Subject: Resistor for our high-resistance grounding cabinets

Hello,

We build grounding cabinets for plants that must keep running through a first earth fault. We need a tapped neutral grounding resistor, of the open kind, to join the star point of a 480 V, 60 Hz transformer to earth. We expect to take 400 a year.

With 277 V across it, the installer must be able to choose 10, 8, 6, 5, 4, 3 or 2 A, each within 10%. A fault may last for days, so every setting is rated continuous. We also need a separate test resistor in the same unit that passes 5 A at 277 V, within 10%, for short tests.

It stands in a ventilated, locked cabinet with air at up to 40 °C and some dust. The cabinet keeps out fingers and water. Its approval limits the resistor's temperature rise to 375 K. Bare live parts must stay 8 mm from earthed metal through air and 12 mm along surfaces.

As delivered, with its wiring, the unit must fit within 500 mm wide, 600 mm deep and 500 mm high. Two people lift it in over a sill, so keep it under 20 kg.

The cabinet floor takes four M12 bolts on a rectangle 152.4 mm across by 409 mm deep. Our field wires end in M5 ring lugs and arrive together at the side wall, which has two M6 threads 224 mm apart for whatever carries the terminals. The cabinet's earth wire has an M8 lug.

A burnt-out section must be replaceable in the plant with hand tools. Please include a rating plate on the front, and instructions that the installer can't miss and removes before switching on.

Regards

## Design

**What a fault asks of it**

The worst case is the 10 A setting: 277 V × 10 A = 2,770 W, for days. The seven settings need 277 V / I, which is 27.7, 34.6, 46.2, 55.4, 69.3, 92.3 and 138.5 ohms. The test resistor needs 277 / 5 = 55.4 ohms. Mechanical loads are small, so heat, insulation and joints that stay tight through heat cycles decide the design.

**One chain or seven resistors**

Seven separate resistors would need 277 × (10 + 8 + 6 + 5 + 4 + 3 + 2) = 10.5 kW of elements. One chain tapped along its length uses the first 27.7 ohms for every setting and needs about 4.5 kW, so I take the chain.

Its base is four parallel strings of two 55.4 ohm elements. Each string carries 2.5 A, and each element gives 2.5² × 55.4 = 346 W. Two parallel pairs follow, of 13.9 and 23.1 ohms, then single elements of 9.2, 13.9, 23.1 and 46.2 ohms. That makes 16 elements. Four more of 55.4 ohms form the test resistor, which shares no connection with the chain.

**Getting 17.6 m of wire onto a short core**

A 55.4 ohm element in 0.75 mm iron-chromium-aluminium wire takes about 17.6 m. Wound plainly on a 35 mm core with 138 mm of body, that is 157 turns at 0.88 mm pitch. Only 0.13 mm would lie between turns, and half the wire would face the porcelain.

So the wire is first coiled into a spring 11 mm across, and the spring is wrapped ten times round the core in a helical groove. At the inside of the wrap, neighbouring loops still stand about 1 mm apart. The wire's surface is 17.6 m × π × 0.75 mm = 415 cm², so it sheds 346 / 415 = 0.83 W/cm². The other four values use stock wire from 0.65 to 1.2 mm, chosen for a similar load. All five share one loop diameter, and the loops take up the wire's growth.

The core is porcelain, extruded, turned and grooved while green, then fired. That suits 8,000 a year and asks for thick walls, a loose bore and no threads. There is 9.75 mm of porcelain between the groove's floor and the bore.

**Two tiers of five rods**

Each core slides on an M8 steel rod. The floor bolts are 409 mm apart. With 38 mm flanges and bolts 21 mm in from each end face, the frame is 451 mm deep and leaves 375 mm between flanges: two 187 mm cores and a 1 mm cushion.

Ten rods side by side at 63.5 mm would measure 9 × 63.5 + 51 = 622 mm over the coils, too wide for the bay. Four cores on a rod would pass 750 mm, too deep. Two tiers of five fit. Each rod sits 20 mm lower than the last, which opens the gap between coils from 12.5 to 15.6 mm at the same width.

Two elements weigh about 1 kg and load the middle 375 mm of a rod held at points 449 mm apart. That gives 5 N × (224.5 − 93.75) = 654 N·mm, or about 25 MPa at the rod's thread root.

**End plates that are also the feet**

One tall frame would leave the lower terminals buried behind the upper rods. Instead each tier has its own pair of channel plates, and the lower links go on before the upper tier is lowered. The plates are 2 mm galvanised steel, laser-cut and bent. At 3 mm the four would add about 2 kg, the whole mass margin.

The same 22 × 14 mm slots take the floor bolts below and the tier bolts between. They run lengthwise and give an M12 bolt 5 mm each way, because the frame's depth follows the fired length of the cores. A square hole of 13.5 mm in each flange sets the tiers to each other within 1.5 mm.

**Terminals on porcelain that shrinks unevenly**

Each core end has a neck of 31 mm between larger shoulders. A closed ring can't pass the 38 mm head, so the terminal is a stainless strip, 12.7 × 1.2 mm, stamped, formed open, closed on the neck and clamped by an M5 screw. A neck fired 3% small takes up π × 0.93 = 2.9 mm of the 3.5 mm gap between the ears. A heel on the short ear bears on the long one, so the screw closes the ring and the tab stays nearly square.

The coil's tails are welded to the bands. M5 studs carry stainless links, laser-cut because 1,600 to 4,000 of a size don't repay a die. The busiest link carries 10 A through (14 − 5.8) × 1.5 = 12.3 mm² beside its hole, or 0.8 A/mm².

**Keeping the field terminals cool**

A phenolic block over the bank would sit in its hot air. The ten-pole block therefore rides on a hat bracket that screws to the side wall, 150 mm beside the lowest rods. It travels loose on top of the bank, on its leads. A laminate strip under it names the poles. The leads have mica-glass insulation for 600 V and 450 °C. Their lugs' PTFE sleeves bear only 260 °C, so the heat run must show that the terminals stay below that, or glass sleeves must replace them. Cushioned clips hold the two thin test leads off the sheet's edges.

**Bought parts**

Rods, nuts, bolts, washers, weld studs, lugs, clips, rivets and the terminal block are standard. Steel grows more than porcelain, so a spring washer sits behind each core nut. Conical spring washers sit on every terminal stud.

**Order of assembly**

1. Close the bands on each core, weld in the studs, clamp them, wrap the coil and weld its tails.
2. Slide two elements on each rod with mica cushions between and outside them, add the end washers and tighten the core nuts lightly.
3. Set the inner nuts, fix the rods to the near plate, then add the far plate and the links.
4. Stack the tiers and bolt them, square holes first.
5. Lay the block on top, fit the leads and clip the test leads.
6. Measure every tap, test earth bond and insulation, and tie on the two printed tags.

**Check against the brief**

- **Seven currents:** met by calculation, at 10, 8, 6, 5, 4, 3 and 2 A. Wire within 5%, and about 2% more resistance when hot, move these and the test current by up to about 7%, within the 10% allowed. Every tap is measured before delivery.
- **Test resistor:** met, 5 A from two parallel strings of 110.8 ohms.
- **Rise of 375 K, continuous:** not met yet. I estimate 410 °C in air at 40 °C, a rise of 370 K, which leaves almost no margin. The highest upper rod also stands straight above a hot lower one, whose air need be only 5 K warmer to break the limit. Before release its string must move to an upper rod above the test resistor, which is cold in a fault. That turns round the chain's order on the upper rods, so their links and seven of the leads have to be laid out anew, clear of the coils. The model doesn't have this order yet. A heat run at 10 A must follow, until the temperature settles.
- **8 mm through air:** met. Links lie 10.7 mm from the flanges, and just under 10 mm with all play taken up.
- **12 mm along surfaces:** not met yet. It is about 12.5 mm from a band's ears to the end washer, over the core's head and the cushion, but a core fired 3% small takes 0.3 mm and the band's play 0.4 mm, which leaves 11.8 mm. The outer cushions must become wider than the 38 mm washers. The terminal block is as tight, with about 12.5 mm from a factory lug down the block's side to the bracket, so the laminate strip must reach past the bracket there. Neither change is in the model yet.
- **Size:** met, about 425 × 515 × 415 mm with leads, within 500 × 600 × 500 mm.
- **Mass:** met as drawn, about 18 kg against 20 kg. The block's travelling place must fit in the rest.
- **Floor, earth and field lugs:** met, with slots at 152.4 × 409 mm, an M8 stud and M5 pole screws. Cores fired 3% short bring each end in 5.6 mm, past the slots' 5 mm, so the inner nuts must then set the plates further out.
- **Side wall:** not met yet. The bracket's holes are 224 mm apart and fit the threads, but the block has no safe place to travel. The leads' reach is to be tested in the first cabinet. The block must not stay over the bank in service. Forgotten there, it could burn or drop its steel bracket on live coils, so before release it needs a fixed travelling place away from them, within the brief's size. Still to be worked out are where it sits, what holds it, and the runs of its ten leads, which must reach both this place and the wall. The model doesn't have this place yet.
- **Replacement with hand tools:** met, but slow. Links and one plate come off before an element slides out, and for a lower element the upper tier must first be unbolted and lifted off.
- **Rating plate and instructions:** met, with a riveted plate and two tags tied to the neutral lead.
- **400 a year:** met without special processes. The coils are bent ready curled to their wraps, which is slower than winding a straight spring.

design.py (build123d, millimetres) builds the pieces and their assembly, and ends with product, the parts list, where each made piece names the folder of its shop programs. Its other words: bodies: what moves as one, the first standing still; joins: how the copies of a body hold; cables: drawn only; order: each copy with the way it comes from, and how far; part_of: the larger machine; yearly: how many are made in a year; spec: the ratings, loads, sizes and flows of such a product; harnesses: wires and cables with their ends, holds and runs, cut to length.

FILE: design.py
"""Tapped neutral grounding resistor: 480/277 V, 27.7 to 138.6 ohms, 10 to 2 A continuous."""
from collections import defaultdict
from functools import cache
from math import atan2, degrees, hypot, pi

from build123d import *


# End plates: channels of 12 x 6 inches
SHEET, BEND_R, CORNER_R = 2, 2, 5
PLATE_W, PLATE_H, FLANGE = 304.8, 152.4, 38
SLOT_XS, SLOT_Y, SLOT_L, SLOT_W = (-101.6, 50.8), 21, 22, 14  # for M12 or 1/2 inch bolts: tier to tier, and to the cabinet
SQUARE_X, SQUARE = -25.4, 13.5  # a tier bolt through it sets the tiers to each other within 1.5
SPARE_HOLES = [(-127, 32), (127, 122)]  # the earth stud sits in the first of the lower far plate
NAME_W, NAME_H, NAME_T, NAME_Z, RIVET_XS = 107, 60, 0.5, 33.5, (-48.5, 48.5)
SMALL_HOLE_X, LABEL_HOLES = 17, [(-35.5, 41), (35.5, 41)]
RIVET_HOLE, M5_HOLE, M6_HOLE, M8_HOLE = 3.2, 5.5, 6.6, 9

# Rods: five a tier, on a slant
RODS, ROD_ACROSS, ROD_DROP, ROD_Z, ROD_L = 5, 63.5, 20, 86, 480
ROD_PITCH, SLANT = hypot(ROD_ACROSS, ROD_DROP), degrees(atan2(ROD_DROP, ROD_ACROSS))

# Core and coil
CORE_L, CORE_BORE, HEAD_D, HEAD_L, NECK_D, NECK_L, BODY_D = 187, 9.5, 38, 11, 31, 13.5, 35
ROOT_D, GROOVE_D, GROOVE_TURNS, WRAP_PITCH, WRAPS = 29, 11, 10.1, 12.5, 10
LOOP_D = 11  # one mandrel for all five coils
TAIL_L, TAIL_RUN, WELD_LAP = 21, 11, 6
WRAP_R = (ROOT_D + LOOP_D) / 2
WIRE_SIDES, WIRE_CORNER = 6, 0.55
# Round FeCrAl wire, 1.39 ohm mm2/m, in stock gauges that bear 0.8 to 0.9 W/cm2 at full current
COILS = {  # loops, wire, and deg C between two hot neighbours in air of 40 C
    "Coil 55R": (548, 0.75, 410),  # 55.4 ohms, 2.5 A, 346 W
    "Coil 46R": (336, 0.65, 300),  # 46.2 ohms, 2 A, 185 W
    "Coil 23R": (292, 0.85, 320),  # 23.1 ohms, 3 A, 208 W
    "Coil 14R": (244, 1.0, 340),  # 13.9 ohms, 4 A, 222 W
    "Coil 9R": (239, 1.2, 350)}  # 9.2 ohms, 5 A, 231 W
CUSHION_D, CUSHION_T, END_WASHER_T = 36, 1, 1.6
# The inner nuts set each flange's edge flush with the end of its core, so the span follows the cores' fired length
# and the end links stay 10 from the flanges. The slots take up the difference on the cabinet's floor
CORE_END = CORE_L + CUSHION_T / 2
SPAN = 2 * (CORE_END + FLANGE)

# Band terminal and links. The short ear's heel bears on the long ear, so the screw closes the ring and leaves the tab square.
# The first nut only flattens its spring washer (400 N), which follows the ring's growth in heat; the second locks it
BAND_W, BAND_T, BAND_R, CLAMP_Z = 12.7, 1.2, 1.2, 25
BAND_OPEN = 60  # degrees between its jaws as formed, so that it goes on the neck from the side
HEEL_Z, HEEL_GAP = 33, 0.05
EAR_GAP = 3.5  # wide enough for the screw to grip a neck that has fired 3% small
TAB_Z, TAB_END, STUD_X = 40, 21, 14
BAND_Y = CORE_L / 2 - HEAD_L - NECK_L / 2
LINK_W, LINK_T, LINK_END, LINK_HOLE = 14, 1.5, 8, 5.8  # coarse clearance for M5, ISO 273
LINKS = {"Short link": (CORE_L + CUSHION_T - 2 * BAND_Y, 2), "Cross link": (ROD_PITCH, 2), "Long link": (ROD_PITCH, 3)}  # pitch, holes

# Hat bracket and barrier block. They lie as shipped, on top of the bank on their leads, and are not fixed to it.
# For service both feet are screwed (M6) to the cabinet's wall, 150 beside the lowest rods and out of the rising air
HAT_X, HAT_Y, HAT_W, HAT_L, HAT_H, HAT_FOOT = 101.6, 100, 44, 200, 38, 25
FOOT_HOLE_Y = HAT_L / 2 + 12
POLES = ["TG", "NEUT", "TEST", "N10", "N8", "N6", "N5", "N4", "N3", "N2"]
POLE_PITCH, POLE_ROWS, BARRIER, INSERT_D, INSERT_L = 15.9, 16, 2.5, 8, 7.5
BLOCK_L, BLOCK_W, BLOCK_H, BLOCK_FLOOR, STRAP_T = 190, 36, 18, 10.5, 1
BLOCK_HOLES = [(0, side * (len(POLES) + 1) * POLE_PITCH / 2) for side in (-1, 1)]
MARKER_W, MARKER_T = 58, 1
LUG_T, LUG_W, LUG_NECK, LUG_L, LUG_RISE, SLEEVE_L = 1, 12, 7, 17, 20, 11
BARREL_D, SMALL_BARREL_D = 6.4, 4  # for AWG 8, and for AWG 16 to 14
# Cushioned clips hold the two thin leads off the sheet's edges, inside the upper near plate
CLIP_BORE, CLIP_T, CLIP_W, CLIP_REACH, CLIP_STUD_L = 3.5, 1.6, 9.5, 11, 10
CLIP_Y = SHEET + CLIP_T + CLIP_BORE / 2 - SPAN / 2
CLIPS = [(-20, CLIP_Y, 293), (140, CLIP_Y, 293), (45, CLIP_Y, 280)]
TAG_L, TAG_W, TAG_T, TAG_CORNER, TAG_EYE, TAG_HOLE = 70, 41, 0.3, 9, 8, 5

HEX = {5: (8, 4.7), 8: (13, 6.8), 12: (18, 10.8)}  # across flats, nut height
LOCK = {5: (9.2, 1.2), 8: (14.8, 2), 12: (21.1, 2.5)}  # DIN 127, pressed flat: outside, thickness
PAN_D, PAN_H, SCREW_L, BLOCK_SCREW_L, POLE_SCREW_L = 9.5, 3, 20, 25, 8  # ISO 1580 M5
WASHERS = {5: (5.3, 12, 1), 8: (8.4, 16, 1.6), 12: (13, 24, 2.5)}  # bore, outside, thickness
CONICAL = (5.3, 11, 1.2)  # DIN 6796 M5, pressed flat
STUD_HEAD_D, STUD_HEAD_H = 10, 1.5

UP = (Align.CENTER, Align.CENTER, Align.MIN)
DOWN = (Align.CENTER, Align.CENTER, Align.MAX)


def web_holes():
    """x, z and diameter of each hole in a plate's face."""
    rods = [(k * ROD_ACROSS, ROD_Z - k * ROD_DROP) for k in range(-(RODS // 2), RODS // 2 + 1)]
    return ([(*at, M8_HOLE) for at in rods + SPARE_HOLES] + [(*at, M5_HOLE) for at in LABEL_HOLES]
            + [(x, NAME_Z, RIVET_HOLE) for x in (*RIVET_XS, SMALL_HOLE_X)])


@cache
def make_near_plate():
    with BuildPart() as plate:
        with BuildSketch(Plane.YZ):
            with Locations((FLANGE, PLATE_H / 2)):
                RectangleRounded(2 * FLANGE, PLATE_H, BEND_R + SHEET)
                RectangleRounded(2 * (FLANGE - SHEET), PLATE_H - 2 * SHEET, BEND_R, mode=Mode.SUBTRACT)
        extrude(amount=PLATE_W, both=True)
        with BuildSketch():
            RectangleRounded(PLATE_W, 2 * FLANGE, CORNER_R)
            with Locations([(x, SLOT_Y) for x in SLOT_XS]):
                SlotOverall(SLOT_L, SLOT_W, rotation=90, mode=Mode.SUBTRACT)
            with Locations((SQUARE_X, SLOT_Y)):
                Rectangle(SQUARE, SQUARE, mode=Mode.SUBTRACT)
        extrude(amount=PLATE_H, mode=Mode.INTERSECT)
        with BuildSketch(Plane.XZ):
            for x, z, d in web_holes():
                with Locations((x, z)):
                    Circle(d / 2)
        extrude(amount=-SHEET, mode=Mode.SUBTRACT)
    return plate.part


@cache
def make_far_plate():
    with BuildPart() as plate:
        add(make_near_plate().mirror(Plane.XZ))
    return plate.part


@cache
def make_core():
    step, radius = GROOVE_TURNS / WRAPS, (ROOT_D + GROOVE_D) / 2
    with BuildPart() as groove:
        with BuildLine():
            Helix(WRAP_PITCH, step * WRAP_PITCH, radius)
        with BuildSketch(Plane.XZ):
            with Locations((radius, 0)):
                Circle(GROOVE_D / 2)
        sweep(is_frenet=True)
    with BuildPart() as core:
        with Locations([(0, 0, side * (CORE_L - HEAD_L) / 2) for side in (-1, 1)]):
            Cylinder(HEAD_D / 2, HEAD_L)
        chamfer(core.edges().filter_by(GeomType.CIRCLE), 1)
        Cylinder(NECK_D / 2, CORE_L)
        Cylinder(BODY_D / 2, CORE_L - 2 * (HEAD_L + NECK_L))
        Hole(CORE_BORE / 2)
        for wrap in range(-WRAPS // 2, WRAPS // 2):
            with Locations(Pos(0, 0, wrap * step * WRAP_PITCH) * Rot(0, 0, wrap * step * 360)):
                add(groove.part, mode=Mode.SUBTRACT)
    return core.part


def coil_path(name, tails_down):
    """An element's one unbroken wire: loops along the groove between two tails, which are straight until bent down onto the bands."""
    loops, wire, _ = COILS[name]
    loop_r, straight = LOOP_D / 2 - WIRE_CORNER * wire, WELD_LAP if tails_down else TAIL_L
    points = [Vector(WRAP_R + loop_r * (-1) ** k, 0, WRAPS * WRAP_PITCH * (k - loops) / (2 * loops))
              .rotate(Axis.Z, WRAPS * 180 * k / loops) for k in range(2 * loops + 1)]
    heading = Vector(0, -WRAP_PITCH, 2 * pi * WRAP_R).normalized()
    if tails_down:
        drop, run = Vector(NECK_D / 2 + BAND_T + WIRE_CORNER * wire - WRAP_R - loop_r, 0, 0), heading * TAIL_RUN
        points = [points[0] + drop - run, points[0] + (drop - run) / 2, *points, points[-1] + (drop + run) / 2, points[-1] + drop + run]
    path = [Edge.make_line(points[0] - heading * straight, points[0])]
    for a, b in zip(points, points[1:]):
        path.append(Edge.make_tangent_arc(a, path[-1] % 1, b))
    return path + [Edge.make_line(points[-1], points[-1] + path[-1] % 1 * straight)]


@cache
def make_coil(name, tails_down=True):
    path = coil_path(name, tails_down)
    with BuildPart() as coil:
        with BuildSketch(Plane(path[0] @ 0, x_dir=(1, 0, 0), z_dir=path[0] % 0)):
            RegularPolygon(WIRE_CORNER * COILS[name][1], WIRE_SIDES)
        sweep(path=Wire(path), clean=False)
    return coil.part


@cache
def make_band():
    inner, ear = NECK_D / 2, (EAR_GAP + BAND_T) / 2
    with BuildSketch() as inside:
        Circle(inner)
        Rectangle(EAR_GAP, CLAMP_Z, align=(Align.CENTER, Align.MIN))
        fillet(inside.vertices().group_by(Axis.Y)[-2], BAND_R + BAND_T)
    with BuildSketch() as tab_and_heel:
        for x, top, end in (-ear, TAB_Z, TAB_END), (ear, HEEL_Z, HEEL_GAP - EAR_GAP / 2):
            with BuildLine():
                FilletPolyline((x, CLAMP_Z), (x, top - BAND_T / 2), (end, top - BAND_T / 2), radius=BAND_R + BAND_T / 2)
            trace(line_width=BAND_T)
    with BuildPart() as band:
        with BuildSketch(Plane.XZ) as strip:
            Circle(inner + BAND_T)
            Rectangle(EAR_GAP + 2 * BAND_T, CLAMP_Z, align=(Align.CENTER, Align.MIN))
            fillet(strip.vertices().group_by(Axis.Y)[-2], BAND_R)
            add(inside.sketch, mode=Mode.SUBTRACT)
            add(tab_and_heel.sketch)
        extrude(amount=BAND_W / 2, both=True)
        with Locations(Plane.YZ * Pos(0, CLAMP_Z)):
            Hole(M5_HOLE / 2)
        with Locations((STUD_X, 0, TAB_Z)):
            Hole(M5_HOLE / 2, BAND_T)
    return band.part


@cache
def make_link(name):
    pitch, holes = LINKS[name]
    with BuildPart() as link:
        with BuildSketch():
            RectangleRounded(pitch * (holes - 1) + 2 * LINK_END, LINK_W, 1)
            with GridLocations(pitch, 0, holes, 1):
                Circle(LINK_HOLE / 2, mode=Mode.SUBTRACT)
        extrude(amount=LINK_T)
    return link.part


def make_cushion():
    return make_washer(M8_HOLE, CUSHION_D, CUSHION_T)


def make_bracket():
    leg, top = (HAT_L - SHEET) / 2, HAT_H - SHEET / 2
    with BuildPart() as bracket:
        with BuildSketch(Plane.YZ):
            with BuildLine():
                FilletPolyline((-HAT_L, SHEET / 2), (-leg, SHEET / 2), (-leg, top), (leg, top), (leg, SHEET / 2),
                               (HAT_L, SHEET / 2), radius=BEND_R + SHEET / 2)
            trace(line_width=SHEET)
        extrude(amount=HAT_W, both=True)
        with BuildSketch():
            RectangleRounded(HAT_W, HAT_L + 2 * HAT_FOOT, CORNER_R)
            with GridLocations(0, 2 * FOOT_HOLE_Y, 1, 2):
                Circle(M6_HOLE / 2, mode=Mode.SUBTRACT)
            with Locations(BLOCK_HOLES):
                Circle(M5_HOLE / 2, mode=Mode.SUBTRACT)
        extrude(amount=HAT_H, mode=Mode.INTERSECT)
    return bracket.part


def make_marker_strip():
    with BuildPart() as strip:
        with BuildSketch():
            with Locations(((BLOCK_W - MARKER_W) / 2, 0)):
                Rectangle(MARKER_W, BLOCK_L)
            with Locations(BLOCK_HOLES):
                Circle(M5_HOLE / 2, mode=Mode.SUBTRACT)
        extrude(amount=MARKER_T)
    return strip.part


def make_nameplate():
    with BuildPart() as plate:
        with BuildSketch():
            RectangleRounded(NAME_W, NAME_H, 1)
            with Locations([(x, 0) for x in RIVET_XS]):
                Circle(RIVET_HOLE / 2, mode=Mode.SUBTRACT)
        extrude(amount=NAME_T)
    return plate.part


@cache
def make_tag():
    with BuildPart() as tag:
        with BuildSketch() as card:
            with Locations((TAG_L / 2 - TAG_EYE, 0)):
                Rectangle(TAG_L, TAG_W)
            chamfer(card.vertices().group_by(Axis.X)[0], TAG_CORNER)
            Circle(TAG_HOLE / 2, mode=Mode.SUBTRACT)
        extrude(amount=TAG_T)
    return tag.part


# Bought parts
@cache
def make_strap():
    with BuildPart() as strap:
        Box(POLE_ROWS + LUG_W, LUG_W, STRAP_T, align=UP)
        with GridLocations(POLE_ROWS, 0, 2, 1):
            Cylinder(INSERT_D / 2, INSERT_L, align=DOWN)
            Hole(2.5)
    return strap.part


def make_block():
    with BuildPart() as block:
        with BuildSketch(Plane.XZ) as barrier:
            Rectangle(BLOCK_W, BLOCK_H, align=(Align.CENTER, Align.MIN))
            chamfer(barrier.vertices().group_by(Axis.Y)[-1], 3)
        extrude(amount=BLOCK_L / 2, both=True)
        with Locations((0, 0, BLOCK_FLOOR)):
            with GridLocations(0, POLE_PITCH, 1, len(POLES)):
                Box(BLOCK_W, POLE_PITCH - BARRIER, BLOCK_H, align=UP, mode=Mode.SUBTRACT)
                with GridLocations(POLE_ROWS, 0, 2, 1):
                    Cylinder(INSERT_D / 2, INSERT_L, align=DOWN, mode=Mode.SUBTRACT)
            with GridLocations(0, (len(POLES) + 1) * POLE_PITCH + BARRIER, 1, 2):
                Box(BLOCK_W, POLE_PITCH, BLOCK_H, align=UP, mode=Mode.SUBTRACT)
        with Locations(BLOCK_HOLES):
            Hole(M5_HOLE / 2)
    return block.part


def barrel(rise, barrel_d):
    """The mouth of a lug's barrel, with z along the wire."""
    return Pos(LUG_NECK, 0, 0) * Rot(0, -rise, 0) * Pos(LUG_L, 0, barrel_d / 2 - 0.2) * Rot(0, 90, 0)


@cache
def make_lug(rise, barrel_d):
    with BuildPart() as lug:
        with BuildSketch():
            Circle(LUG_W / 2)
            Rectangle(LUG_NECK, barrel_d, align=(Align.MIN, Align.CENTER))
            Circle(M5_HOLE / 2, mode=Mode.SUBTRACT)
        extrude(amount=LUG_T)
        with Locations(Pos(LUG_NECK, 0, 0) * Rot(0, -rise, 0)):
            Box(LUG_L - SLEEVE_L - 1, barrel_d, LUG_T, align=(Align.MIN, Align.CENTER, Align.MIN))
        with Locations(barrel(rise, barrel_d)):
            Cylinder(barrel_d / 2, SLEEVE_L + 2, align=DOWN)
    return lug.part


@cache
def make_washer(bore, outside, thickness):
    with BuildPart() as washer:
        Cylinder(outside / 2, thickness, align=UP)
        Hole(bore / 2)
    return washer.part


def make_sleeve(barrel_d):
    return make_washer(barrel_d, barrel_d + 1, SLEEVE_L)


@cache
def make_clip():
    with BuildPart() as clip:
        with BuildSketch(Plane.YZ):
            with Locations((-CLIP_W / 2, 0)):
                Rectangle(CLIP_W / 2 + CLIP_REACH, CLIP_T, align=Align.MIN)
            with Locations((CLIP_REACH, CLIP_T + CLIP_BORE / 2)):
                Circle(CLIP_T + CLIP_BORE / 2)
                Circle(CLIP_BORE / 2, mode=Mode.SUBTRACT)
        extrude(amount=CLIP_W / 2, both=True)
        Hole(M5_HOLE / 2)
    return clip.part


@cache
def make_clip_stud():
    with BuildPart() as stud:
        Cylinder(2.5, CLIP_STUD_L, align=UP)
    return stud.part


@cache
def make_terminal_stud():
    with BuildPart() as stud:
        Cylinder(STUD_HEAD_D / 2, STUD_HEAD_H, align=UP)
        Cylinder(2.5, SCREW_L, align=DOWN)
    return stud.part


@cache
def make_lock_washer(d):
    with BuildPart() as washer:
        add(make_washer(d + 0.2, *LOCK[d]))
        Box(d, 0.6, d, align=(Align.MIN, Align.CENTER, Align.CENTER), mode=Mode.SUBTRACT)
    return washer.part


def hexagon(flats, height):
    with BuildPart() as head:
        Cylinder(0.6 * flats, height, align=UP)
        chamfer(head.edges().filter_by(GeomType.CIRCLE), 0.11 * flats)
        with BuildSketch():
            RegularPolygon(flats / 2, 6, major_radius=False)
        extrude(amount=height, mode=Mode.INTERSECT)
    return head.part


@cache
def make_nut(d):
    with BuildPart() as nut:
        add(hexagon(*HEX[d]))
        Hole(d / 2)
    return nut.part


@cache
def make_bolt(d, length, head):
    with BuildPart() as bolt:
        add(hexagon(HEX[d][0], head))
        Cylinder(d / 2, length, align=DOWN)
    return bolt.part


@cache
def make_screw(length):
    with BuildPart() as screw:
        Cylinder(PAN_D / 2, PAN_H, align=UP)
        fillet(screw.edges().sort_by(Axis.Z)[-1], 2)
        with Locations((0, 0, PAN_H)):
            Box(PAN_D, 1.2, 1.2, align=DOWN, mode=Mode.SUBTRACT)
        Cylinder(2.5, length, align=DOWN)
    return screw.part


@cache
def make_rod():
    with BuildPart() as rod:
        Cylinder(4, ROD_L, align=DOWN)
        chamfer(rod.edges().filter_by(GeomType.CIRCLE), 0.6)
    return rod.part


@cache
def make_rivet():
    with BuildPart() as rivet:
        Cylinder(1.5, SHEET + NAME_T, align=DOWN)
        with Locations(Pos(), Pos(0, 0, -SHEET - NAME_T) * Rot(180, 0, 0)):
            Cone(2.6, 1, 1.8, align=UP)
    return rivet.part


# The circuit. A terminal is (tier, rod, band): tier 0 is the lower, rod 0 the highest, band 0 the nearest.
# Four strings of 110.8 ohms in parallel give N10; upper rods 1 and 2 in parallel N8 and N6; rods 3 and 4 N5 to N2.
ELEMENTS = [[("Coil 55R", "Coil 55R")] * RODS,
            [("Coil 55R", "Coil 55R"), ("Coil 23R", "Coil 14R"), ("Coil 23R", "Coil 14R"),
             ("Coil 9R", "Coil 14R"), ("Coil 46R", "Coil 23R")]]
BRIDGES = [[((0, 1, 2), 0), ((0, 1, 2), 3), ((3, 4), 0), ((3, 4), 3)],  # for each tier: the rods that a link joins, and at which band
           [((0, 1, 2), 3), ((1, 2), 1), ((1, 2), 2), ((1, 2, 3), 0), ((3, 4), 3)]]
WHITE, BLACK, GREEN = (f"{wire} mica-glass 600 V" for wire in ("AWG8 white", "AWG14 black", "AWG14 green"))  # good to 450 C
LEADS = {  # net, wire, amps, the terminals with the turn of their lugs, and the way; named for its pole
    "NEUT": ("NEUT", WHITE, 10, [((1, 0, 0), 130)],
             [(165, 40, 352), (200, 18, 340), (198, -20, 335), (176, -61, 340), (146, -99, 345), (97, -117, 347),
              (28, -114, 352), (-34, -112, 366), (-90, -120, 373), (-118, -130, 350)]),
    "Near jumper": ("NEUT", WHITE, 7.5, [((1, 0, 0), 190), ((0, 0, 0), 180)],
                    [(-152, -176, 331), (-193, -172, 306), (-190, -169, 262), (-158, -169, 210)]),
    "Far jumper": ("N10", WHITE, 7.5, [((1, 0, 3), 180), ((0, 0, 3), 180)],
                   [(-148, 167, 329), (-181, 162, 308), (-185, 160, 262), (-158, 165, 210)]),
    "N10": ("N10", WHITE, 10, [((1, 2, 3), 235)],
            [(168, 82, 347), (192, 62, 354), (172, 40, 372), (110, 36, 374), (40, 32, 346), (-6, 46, 333),
             (-14, 85, 314), (-2, 130, 302)]),
    "N8": ("N8", WHITE, 8, [((1, 2, 1), 175)],
           [(180, 94, 354), (211, 77, 369), (190, 50, 392), (112, 22, 396), (42, 12, 380), (-20, 4, 364),
            (-33, -9, 335)]),
    "N6": ("N6", WHITE, 6, [((1, 3, 0), 150)],
           [(168, 111, 353), (190, 94, 366), (170, 72, 384), (112, 56, 387), (70, 10, 371), (52, -52, 350),
            (36, -96, 320), (48, -136, 288)]),
    "N5": ("N5", WHITE, 5, [((1, 3, 2), 185)],
           [(156, 124, 358), (174, 114, 378), (154, 100, 396), (108, 77, 389), (62, 38, 370), (48, 10, 335),
            (56, 13, 293)]),
    "N4": ("N4", WHITE, 4, [((1, 4, 3), 235)],
           [(176, 139, 354), (205, 123, 370), (186, 102, 394), (136, 86, 401), (76, 80, 388), (28, 70, 335),
            (42, 48, 296), (80, 80, 272), (116, 125, 260)]),
    "N3": ("N3", WHITE, 3, [((1, 4, 1), 190)],
           [(188, 153, 352), (219, 135, 366), (200, 120, 390), (150, 118, 393), (86, 102, 376), (42, 52, 366),
            (22, -5, 348), (28, -42, 326), (80, -34, 290)]),
    "N2": ("N2", WHITE, 2, [((1, 4, 0), 150)],
           [(164, 173, 355), (187, 161, 372), (170, 142, 392), (136, 112, 405), (118, 68, 407), (96, 24, 378),
            (74, -28, 342), (60, -74, 316), (92, -118, 289), (118, -142, 261)]),
    "TEST": ("TEST", BLACK, 5, [((0, 4, 0), -55)],
             [(152, 57, 353), (172, 32, 340), (184, -15, 346), (173, -76, 351), (137, -107, 355), (79, -115, 360),
              (-4, -120, 369), (-50, -141, 360), (-78, -163, 326), (-76, -180, 296), (-58, -206, 290), *CLIPS[:2],
              (166, -221, 286), (175, -236, 260), (175, -254, 200), (170, -224, 130)]),
    "TG": ("TG", GREEN, 5, [((0, 4, 3), -85)],
           [(152, 22, 356), (165, -25, 350), (151, -69, 345), (126, -95, 340), (58, -106, 335), (3, -140, 331),
            (-14, -165, 312), (-6, -186, 288), (12, -212, 281), CLIPS[2], (76, -210, 283), (104, -174, 288), (140, -158, 290),
            (185, -103, 245), (190, -52, 189), (188, 0, 152), (174, 100, 116)])}
TAPS = sorted({terminal for *_, lugs, _ in LEADS.values() for terminal, _ in lugs})
CONTACT_NUT = [("Conical washer", CONICAL[2]), ("Nut M5", HEX[5][1])]  # on every joint that carries current
CLIP_SEATS = [Pos(x, SHEET - SPAN / 2, z - CLIP_REACH) * Rot(-90, 0, 180) for x, _, z in CLIPS]
TAGS = [Pos(33, -120, 344) * Rot(0, 0, -70) * Rot(0, 12, 0), Pos(69, -123, 330) * Rot(0, 14, 0)]
KNOT, KNOT_R = Vector(28, -114, 352), 3.2

# Where each copy stands, and the order in which it is fitted
places, joins = defaultdict(list), []
studs, band_of = {}, {}  # for each terminal: the top of what lies on its stud so far, and its band
poles, clips = {}, {}  # the seat and strap of each pole; the clip at each point
ends, laid_after = defaultdict(list), {}  # of each lead


def put(piece, *where):
    """Adds copies of a piece and gives their names."""
    places[piece] += where
    return [f"{piece}-{len(places[piece]) - k}" for k in reversed(range(len(where)))]


def z_way(at):
    return Plane(at).z_dir


def fit(piece, *where, travel=20):
    """A step: copies of a piece come down their own z axis."""
    return {"put": put(piece, *where), "from": z_way(where[0]), "travel": travel}


def pile(seats, layers, travel=20):
    """Steps that stack layers of (piece, thickness) on each seat."""
    steps, height = [], 0
    for piece, thickness in layers:
        steps.append(fit(piece, *[at * Pos(0, 0, height) for at in seats], travel=travel))
        height += thickness
    return steps


def locked_nut(d):
    return [(f"Lock washer M{d}", LOCK[d][1]), (f"Nut M{d}", HEX[d][1])]


def group(name, steps, way, travel):
    return [{"group": name, "steps": steps}, {"put": ["@" + name], "from": way, "travel": travel}]


def element_steps(at, coil, terminals):
    seats = [at * Pos(0, side * BAND_Y, 0) for side in (-1, 1)]
    axis = at * Rot(-90, 0, 90)
    core, wire, bands = put("Core", axis), put(coil, axis), put("Band", *seats)
    posts = put("Terminal stud", *[seat * Pos(STUD_X, 0, TAB_Z - BAND_T) * Rot(180, 0, 0) for seat in seats])
    for terminal, seat, band, post in zip(terminals, seats, bands, posts):
        studs[terminal], band_of[terminal] = seat * Pos(STUD_X, 0, TAB_Z), band
        joins.extend([[band, *core, "clamp"], [post, band, "weld"], [*wire, band, "weld"]])  # resistance welds
    joins.append([*wire, *core, "linked"])
    ears = {side: [seat * Pos(side * (EAR_GAP / 2 + BAND_T), 0, CLAMP_Z) * Rot(0, side * 90, 0) for seat in seats]
            for side in (-1, 1)}
    off_neck = [z_way(at * Rot(0, share * BAND_OPEN, 0)) * -travel for share, travel in ((2, 8), (0.5, 24), (1, 40))]
    return [{"put": core}, {"put": bands, "path": off_neck},
            {"put": posts, "path": [z_way(at) * -(SCREW_L + 1), Plane(at).x_dir * 30]},
            fit("Screw M5", *ears[1]), *pile(ears[-1], [*locked_nut(5), ("Nut M5", HEX[5][1])]),
            {"put": wire, "in_place": "wound"}]


def rod_steps(tier, rod, at):
    steps = [{"put": put("Rod", at * Pos(0, -ROD_L / 2, 0) * Rot(90, 0, 0))},
             fit("Cushion", at * Pos(0, CUSHION_T / 2, 0) * Rot(90, 0, 0), travel=ROD_L / 2 + 5)]  # between the cores
    for side, coil, bands in zip((-1, 1), ELEMENTS[tier][rod], ((0, 1), (2, 3))):
        out = at * Rot(-side * 90, 0, 0)
        element = element_steps(at * Pos(0, side * (CORE_END - CORE_L / 2), 0), coil, [(tier, rod, band) for band in bands])
        steps += group(f"element {len(places['Core'])}", element, [0, side, 0], ROD_L / 2 + 5)
        steps += pile([out * Pos(0, 0, CORE_END)], [("Cushion", CUSHION_T), ("End washer", END_WASHER_T), *locked_nut(8)], 55)
        steps.append(fit("Nut M8", out * Pos(0, 0, SPAN / 2 - SHEET - HEX[8][1]), travel=25))
    return steps


def link_step(link, terminals, turn=0):
    first, last = studs[terminals[0]], studs[terminals[-1]]
    for terminal in terminals:
        studs[terminal] *= Pos(0, 0, LINK_T)
    return fit(link, Pos((last.position - first.position) / 2) * first * Rot(0, 0, turn))


def tier_steps(tier):
    base = Pos(0, 0, tier * PLATE_H)
    axes = [base * Pos(0, 0, ROD_Z) * Rot(0, SLANT, 0) * Pos((rod - RODS // 2) * ROD_PITCH, 0, 0) for rod in range(RODS)]
    near, far = ([at * Rot(-side * 90, 0, 0) * Pos(0, 0, SPAN / 2) for at in axes] for side in (-1, 1))
    plate = put("Near plate", base * Pos(0, -SPAN / 2, 0))
    steps = [{"put": plate}]
    if tier == 0:
        face = Pos(0, -SPAN / 2, NAME_Z) * Rot(90, 0, 0)
        steps += [fit("Nameplate", face), fit("Rivet", *[face * Pos(x, 0, NAME_T) for x in RIVET_XS])]
    else:
        steps.append(fit("Clip stud", *CLIP_SEATS))
        joins.extend([stud, *plate, "weld"] for stud in steps[-1]["put"])  # by capacitor discharge
    for rod, at in enumerate(axes):
        steps += group(f"rod {tier * RODS + rod + 1}", rod_steps(tier, rod, at), [0, 1, 0], ROD_L)
        steps += pile([near[rod]], locked_nut(8))
    steps += [{"put": put("Far plate", base * Pos(0, SPAN / 2, 0)), "from": [0, 1, 0], "travel": 55}, *pile(far, locked_nut(8))]
    steps += [link_step("Short link", [(tier, rod, 1), (tier, rod, 2)], 90) for rod in range(RODS)]
    steps += [link_step("Cross link" if len(rods) == 2 else "Long link", [(tier, rod, band) for rod in rods])
              for rods, band in BRIDGES[tier]]
    return steps + pile([at for terminal, at in studs.items() if terminal[0] == tier and terminal not in TAPS], CONTACT_NUT)


def stack_steps():
    seams = [Pos(x, side * (SPAN / 2 - SLOT_Y), PLATE_H) for x in (SQUARE_X, *SLOT_XS) for side in (-1, 1)]
    washer = ("Washer M12", WASHERS[12][2])
    return [*pile([at * Pos(0, 0, SHEET) for at in seams], [washer, ("Tier bolt", 0)], 27),
            *pile([at * Rot(180, 0, 0) * Pos(0, 0, SHEET) for at in seams], [washer, *locked_nut(12)])]


def earth_steps():
    x, z = SPARE_HOLES[0]
    seat = Pos(x, SPAN / 2, z) * Rot(-90, 0, 0)  # the frame's M8 earth stud
    layers = [*locked_nut(8), ("Washer M8", WASHERS[8][2]), *locked_nut(8)]  # the cabinet's earth lug goes under the washer
    return [fit("Earth stud", seat * Pos(0, 0, -SHEET) * Rot(180, 0, 0), travel=32), *pile([seat], layers, 32)]


def block_steps():
    foot = Pos(HAT_X, HAT_Y, 2 * PLATE_H)
    top = foot * Pos(0, 0, HAT_H)
    floor = top * Pos(0, 0, MARKER_T + BLOCK_FLOOR)
    seats = [floor * at for at in GridLocations(0, POLE_PITCH, 1, len(POLES))]
    straps = put("Block strap", *seats)
    poles.update(zip(POLES, zip([at * Pos(POLE_ROWS / 2, 0, STRAP_T) for at in seats], straps)))
    return [{"put": put("Bracket", foot)}, fit("Marker strip", top),
            {"put": put("Terminal block", top * Pos(0, 0, MARKER_T)) + straps, "from": [0, 0, 1], "travel": 20},
            fit("Block screw", *[floor * Pos(at) for at in BLOCK_HOLES], travel=36),
            *pile([top * Pos(*at, -SHEET) * Rot(180, 0, 0) for at in BLOCK_HOLES], locked_nut(5)),
            fit("Pole screw", *[at * Pos(-POLE_ROWS / 2, 0, STRAP_T) for at in seats])]


def lug_steps(lead, seat, rise, on):
    # Lug and sleeve are crimped on their lead at the bench, and fitted with it
    size, colour, barrel_d = ("", "Red", BARREL_D) if LEADS[lead][1] == WHITE else ("small ", "Blue", SMALL_BARREL_D)
    mouth = seat * barrel(rise, barrel_d)
    lug = fit(f"{'Bent' if rise else 'Straight'} {size}lug", seat)
    sleeve = fit(f"{colour} sleeve", mouth * Pos(0, 0, -SLEEVE_L), travel=15)
    joins.append([*sleeve["put"], *lug["put"], "crimp"])
    ends[lead].append({"on": on, "drawn": lug["put"][0], "by": "ring M5", "at": mouth.position, "out": z_way(mouth)})
    laid_after[lead] = sleeve["put"][0]
    return [lug, sleeve]


def lead_steps():
    """The leads go on one by one, once the tiers are stacked and the block is at hand."""
    steps = []
    for lead, (*_, lugs, _) in LEADS.items():
        if lead in poles:
            seat, strap = poles[lead]
            steps += [*lug_steps(lead, seat, 0, strap), fit("Pole screw", seat * Pos(0, 0, LUG_T))]
        for terminal, turn in lugs:
            steps += lug_steps(lead, studs[terminal] * Rot(0, 0, turn), LUG_RISE, band_of[terminal])
            studs[terminal] *= Pos(0, 0, LUG_T)
    for terminal in TAPS:
        steps += pile([studs[terminal]], [("Lug washer", WASHERS[5][2]), *CONTACT_NUT])
    clipping = pile(CLIP_SEATS, [("Lead clip", CLIP_T), *locked_nut(5)], 12)
    clips.update(zip(CLIPS, clipping[0]["put"]))
    return steps + clipping


order = [*tier_steps(0), *earth_steps(), *group("upper tier", tier_steps(1), [0, 0, 1], 60), *stack_steps(),
         *group("block", block_steps(), [0, 0, 1], 60), *lead_steps(), *[fit("Tag", at) for at in TAGS]]

if __name__ == "__main__":
    assembly = Compound(children=[
        *[at * make_near_plate() for at in places["Near plate"]],  # Near plate
        *[at * make_far_plate() for at in places["Far plate"]],  # Far plate
        *[at * make_rod() for at in places["Rod"]],  # Rod
        *[at * make_core() for at in places["Core"]],  # Core
        *[at * make_coil("Coil 55R") for at in places["Coil 55R"]],  # Coil 55R
        *[at * make_coil("Coil 46R") for at in places["Coil 46R"]],  # Coil 46R
        *[at * make_coil("Coil 23R") for at in places["Coil 23R"]],  # Coil 23R
        *[at * make_coil("Coil 14R") for at in places["Coil 14R"]],  # Coil 14R
        *[at * make_coil("Coil 9R") for at in places["Coil 9R"]],  # Coil 9R
        *[at * make_band() for at in places["Band"]],  # Band
        *[at * make_link("Short link") for at in places["Short link"]],  # Short link
        *[at * make_link("Cross link") for at in places["Cross link"]],  # Cross link
        *[at * make_link("Long link") for at in places["Long link"]],  # Long link
        *[at * make_cushion() for at in places["Cushion"]],  # Cushion
        *[at * make_washer(8.4, HEAD_D, END_WASHER_T) for at in places["End washer"]],  # End washer
        *[at * make_bracket() for at in places["Bracket"]],  # Bracket
        *[at * make_marker_strip() for at in places["Marker strip"]],  # Marker strip
        *[at * make_block() for at in places["Terminal block"]],  # Terminal block
        *[at * make_strap() for at in places["Block strap"]],  # Block strap
        *[at * make_lug(0, BARREL_D) for at in places["Straight lug"]],  # Straight lug
        *[at * make_lug(LUG_RISE, BARREL_D) for at in places["Bent lug"]],  # Bent lug
        *[at * make_lug(0, SMALL_BARREL_D) for at in places["Straight small lug"]],  # Straight small lug
        *[at * make_lug(LUG_RISE, SMALL_BARREL_D) for at in places["Bent small lug"]],  # Bent small lug
        *[at * make_sleeve(BARREL_D) for at in places["Red sleeve"]],  # Red sleeve
        *[at * make_sleeve(SMALL_BARREL_D) for at in places["Blue sleeve"]],  # Blue sleeve
        *[at * make_clip() for at in places["Lead clip"]],  # Lead clip
        *[at * make_clip_stud() for at in places["Clip stud"]],  # Clip stud
        *[at * make_tag() for at in places["Tag"]],  # Tag
        *[at * make_nameplate() for at in places["Nameplate"]],  # Nameplate
        *[at * make_rivet() for at in places["Rivet"]],  # Rivet
        *[at * make_screw(SCREW_L) for at in places["Screw M5"]],  # Screw M5
        *[at * make_screw(BLOCK_SCREW_L) for at in places["Block screw"]],  # Block screw
        *[at * make_screw(POLE_SCREW_L) for at in places["Pole screw"]],  # Pole screw
        *[at * make_terminal_stud() for at in places["Terminal stud"]],  # Terminal stud
        *[at * make_bolt(8, 30, 5.3) for at in places["Earth stud"]],  # Earth stud
        *[at * make_bolt(12, 25, 7.5) for at in places["Tier bolt"]],  # Tier bolt
        *[at * make_washer(*CONICAL) for at in places["Conical washer"]],  # Conical washer
        *[at * make_washer(*WASHERS[5]) for at in places["Lug washer"]],  # Lug washer
        *[at * make_washer(*WASHERS[8]) for at in places["Washer M8"]],  # Washer M8
        *[at * make_washer(*WASHERS[12]) for at in places["Washer M12"]],  # Washer M12
        *[at * make_lock_washer(5) for at in places["Lock washer M5"]],  # Lock washer M5
        *[at * make_lock_washer(8) for at in places["Lock washer M8"]],  # Lock washer M8
        *[at * make_lock_washer(12) for at in places["Lock washer M12"]],  # Lock washer M12
        *[at * make_nut(5) for at in places["Nut M5"]],  # Nut M5
        *[at * make_nut(8) for at in places["Nut M8"]],  # Nut M8
        *[at * make_nut(12) for at in places["Nut M12"]],  # Nut M12
    ])


def made(names, material, finish, **more):
    return {name: {"folder": name.lower().replace(" ", "_"), "material": material, "finish": finish, **more} for name in names}


def m5(name, tip, material="stainless steel 304", finish="stainless steel"):
    return {"bought": name, "material": material, "finish": finish,
            "threads": [{"male": True, "d": 5, "pitch": 0.8, "from": [0, 0, 0], "to": [0, 0, tip]}]}


def pan_screw(length):
    return m5(f"slotted pan head screw ISO 1580 M5x{length} A2", -length)


def harness(lead):
    """A lead, formed by hand into smooth curves from lug to clip to lug, that stand clear of the coils."""
    net, wire, amps, _, way = LEADS[lead]
    a, b = ends[lead]
    holds = {f"c{k}": {"by": clips[at], "after": clips[at], "at": at, "along": [1, 0, 0]} for k, at in enumerate(way) if at in clips}
    points = [a["at"], *way, b["at"]]
    stops = [(0, "a", a["out"]), *[(way.index(hold["at"]) + 1, name, hold["along"]) for name, hold in holds.items()],
             (len(way) + 1, "b", -b["out"])]
    via = ["a"]
    for (first, _, leaves), (last, name, arrives) in zip(stops, stops[1:]):
        curve = Edge.make_spline(points[first:last + 1], [Vector(leaves), Vector(arrives)], scale=False)
        count = round(curve.length / 10)
        via += [round(curve.length), *[curve @ (k / count) for k in range(2, count - 1)], name]
    return {"name": lead, "after": laid_after[lead], "ends": {"a": a, "b": b}, "holds": holds,
            "wires": [[net, "a.1", "b.1", wire, amps]], "runs": [{"via": via, "dressed": True}]}


def string(tag):
    """A loop through the tag's eye and round the lead. The installer takes the tags off before the bank is live."""
    eye = ["frame", tag.position, [0, 0, 1]]
    hitch = [["frame", KNOT + Vector(0, y, z) * KNOT_R, [0, z, -y]] for y, z in ((0, 1), (1, 0), (0, -1))]
    under = ["frame", (tag * Pos(-TAG_EYE, 0, -2)).position, Plane(tag).x_dir]
    return {"d": 0.8, "finish": "white cotton", "through": [eye, *hitch, under, eye]}


BLOCK = "barrier terminal block, 10 poles, 600 V 50 A"
PLATING = {5: "stainless steel", 8: "zinc steel", 12: "zinc steel"}
product = {
    "name": "Neutral grounding resistor",
    "yearly": 400,
    "part_of": "high-resistance grounding cabinet",  # which is its guard, and holds the fuses and the relay
    "pieces": {
        **made(["Near plate", "Far plate", "Bracket"], "galvanised steel DX51D", "zinc steel"),
        **made(["Core"], "porcelain", "#ddd3b8 ceramic"),
        **made(COILS, "kanthal FeCrAl", "stainless steel", set=True),  # pulled tight in its groove, then its tails are bent onto the bands
        **made(["Band"], "stainless steel 304", "stainless steel", set=True),  # formed open, and closed round the neck with pliers
        **made(LINKS, "stainless steel 304", "stainless steel"),
        **made(["Tag"], "card", "#ece8d6 card"),
        **made(["Cushion"], "mica sheet", "#a9a59b mica"),
        **made(["Marker strip"], "phenolic laminate", "black plastic"),
        **made(["Nameplate"], "aluminium 5052-H32", "black paint"),
        "Terminal block": {"bought": BLOCK, "material": "bakelite", "finish": "black plastic"},
        "Block strap": {"bought": BLOCK, "material": "brass C260", "finish": "nickel", "threads": [
            {"male": False, "d": 5, "pitch": 0.8, "from": [x, 0, STRAP_T], "to": [x, 0, -INSERT_L]}
            for x in (-POLE_ROWS / 2, POLE_ROWS / 2)]},
        **{f"{kind} {size}lug": {"bought": f"{kind} nickel-plated crimp ring lug M5, AWG {gauge}", "material": "copper", "finish": "nickel"}
           for kind in ("Straight", "Bent") for size, gauge in (("", "8"), ("small ", "16-14"))},
        **{f"{colour} sleeve": {"bought": f"{colour} crimp sleeve", "material": "PTFE", "finish": f"{shade} plastic"}
           for colour, shade in (("Red", "#b8382e"), ("Blue", "#1f5fb0"))},  # each comes on its lug
        "Rod": {"bought": f"ROD M8x{ROD_L}", "finish": "zinc steel"},
        "End washer": {"bought": "fender washer 8.4 x 38 x 1.6", "material": "mild steel S235", "finish": "zinc steel"},
        "Rivet": {"bought": "RIVET 3x2.5"},  # named by its grip; 7 long before it is set
        "Screw M5": pan_screw(SCREW_L),
        "Block screw": pan_screw(BLOCK_SCREW_L),
        "Pole screw": pan_screw(POLE_SCREW_L),  # they come with the block
        "Terminal stud": m5(f"projection weld stud M5x{SCREW_L} A2", -SCREW_L),
        "Clip stud": m5(f"weld stud ISO 13918 PT M5x{CLIP_STUD_L} A2", CLIP_STUD_L),
        "Lead clip": {"bought": "P-clip 3.5, stainless with silicone cushion", "material": "stainless steel 304", "finish": "stainless steel"},
        "Earth stud": {"bought": "ISO4017 M8x30", "finish": "zinc steel"},
        "Tier bolt": {"bought": "ISO4017 M12x25", "finish": "zinc steel"},
        "Conical washer": {"bought": "conical spring washer DIN 6796 M5", "material": "stainless spring steel 301", "finish": "stainless steel"},
        "Lug washer": {"bought": "flat washer 5.3 x 12 x 1 A2", "material": "stainless steel 304", "finish": "stainless steel"},
        **{f"Washer M{d}": {"bought": f"ISO7089 M{d}", "finish": PLATING[d]} for d in (8, 12)},
        **{f"Lock washer M{d}": {"bought": f"spring lock washer DIN 127 M{d}", "finish": PLATING[d]} for d in LOCK},
        **{f"Nut M{d}": {"bought": f"ISO4032 M{d}", "finish": PLATING[d]} for d in HEX},
    },
    "bodies": {"frame": []},
    "joins": joins,
    "order": order,
    "harnesses": [harness(lead) for lead in LEADS],
    "cables": [string(tag) for tag in TAGS],
    "spec": {"volts": 277, "amps": 10, "hz": 60, "ka": 0.01, "watts": 2770, "watts_lost": 2770, "cooling": "AN", "ip": 0,  # IP00
             "grams": 18000,
             "mates": [["Earth stud-1", "stud M8"], ["Near plate-1", "holes 152.4"], ["Far plate-1", "holes 152.4"],
                       ["Bracket-1", "holes 224"]],
             "hot": {f"{coil}-{k + 1}": celsius for coil, (*_, celsius) in COILS.items() for k in range(len(places[coil]))}},
}
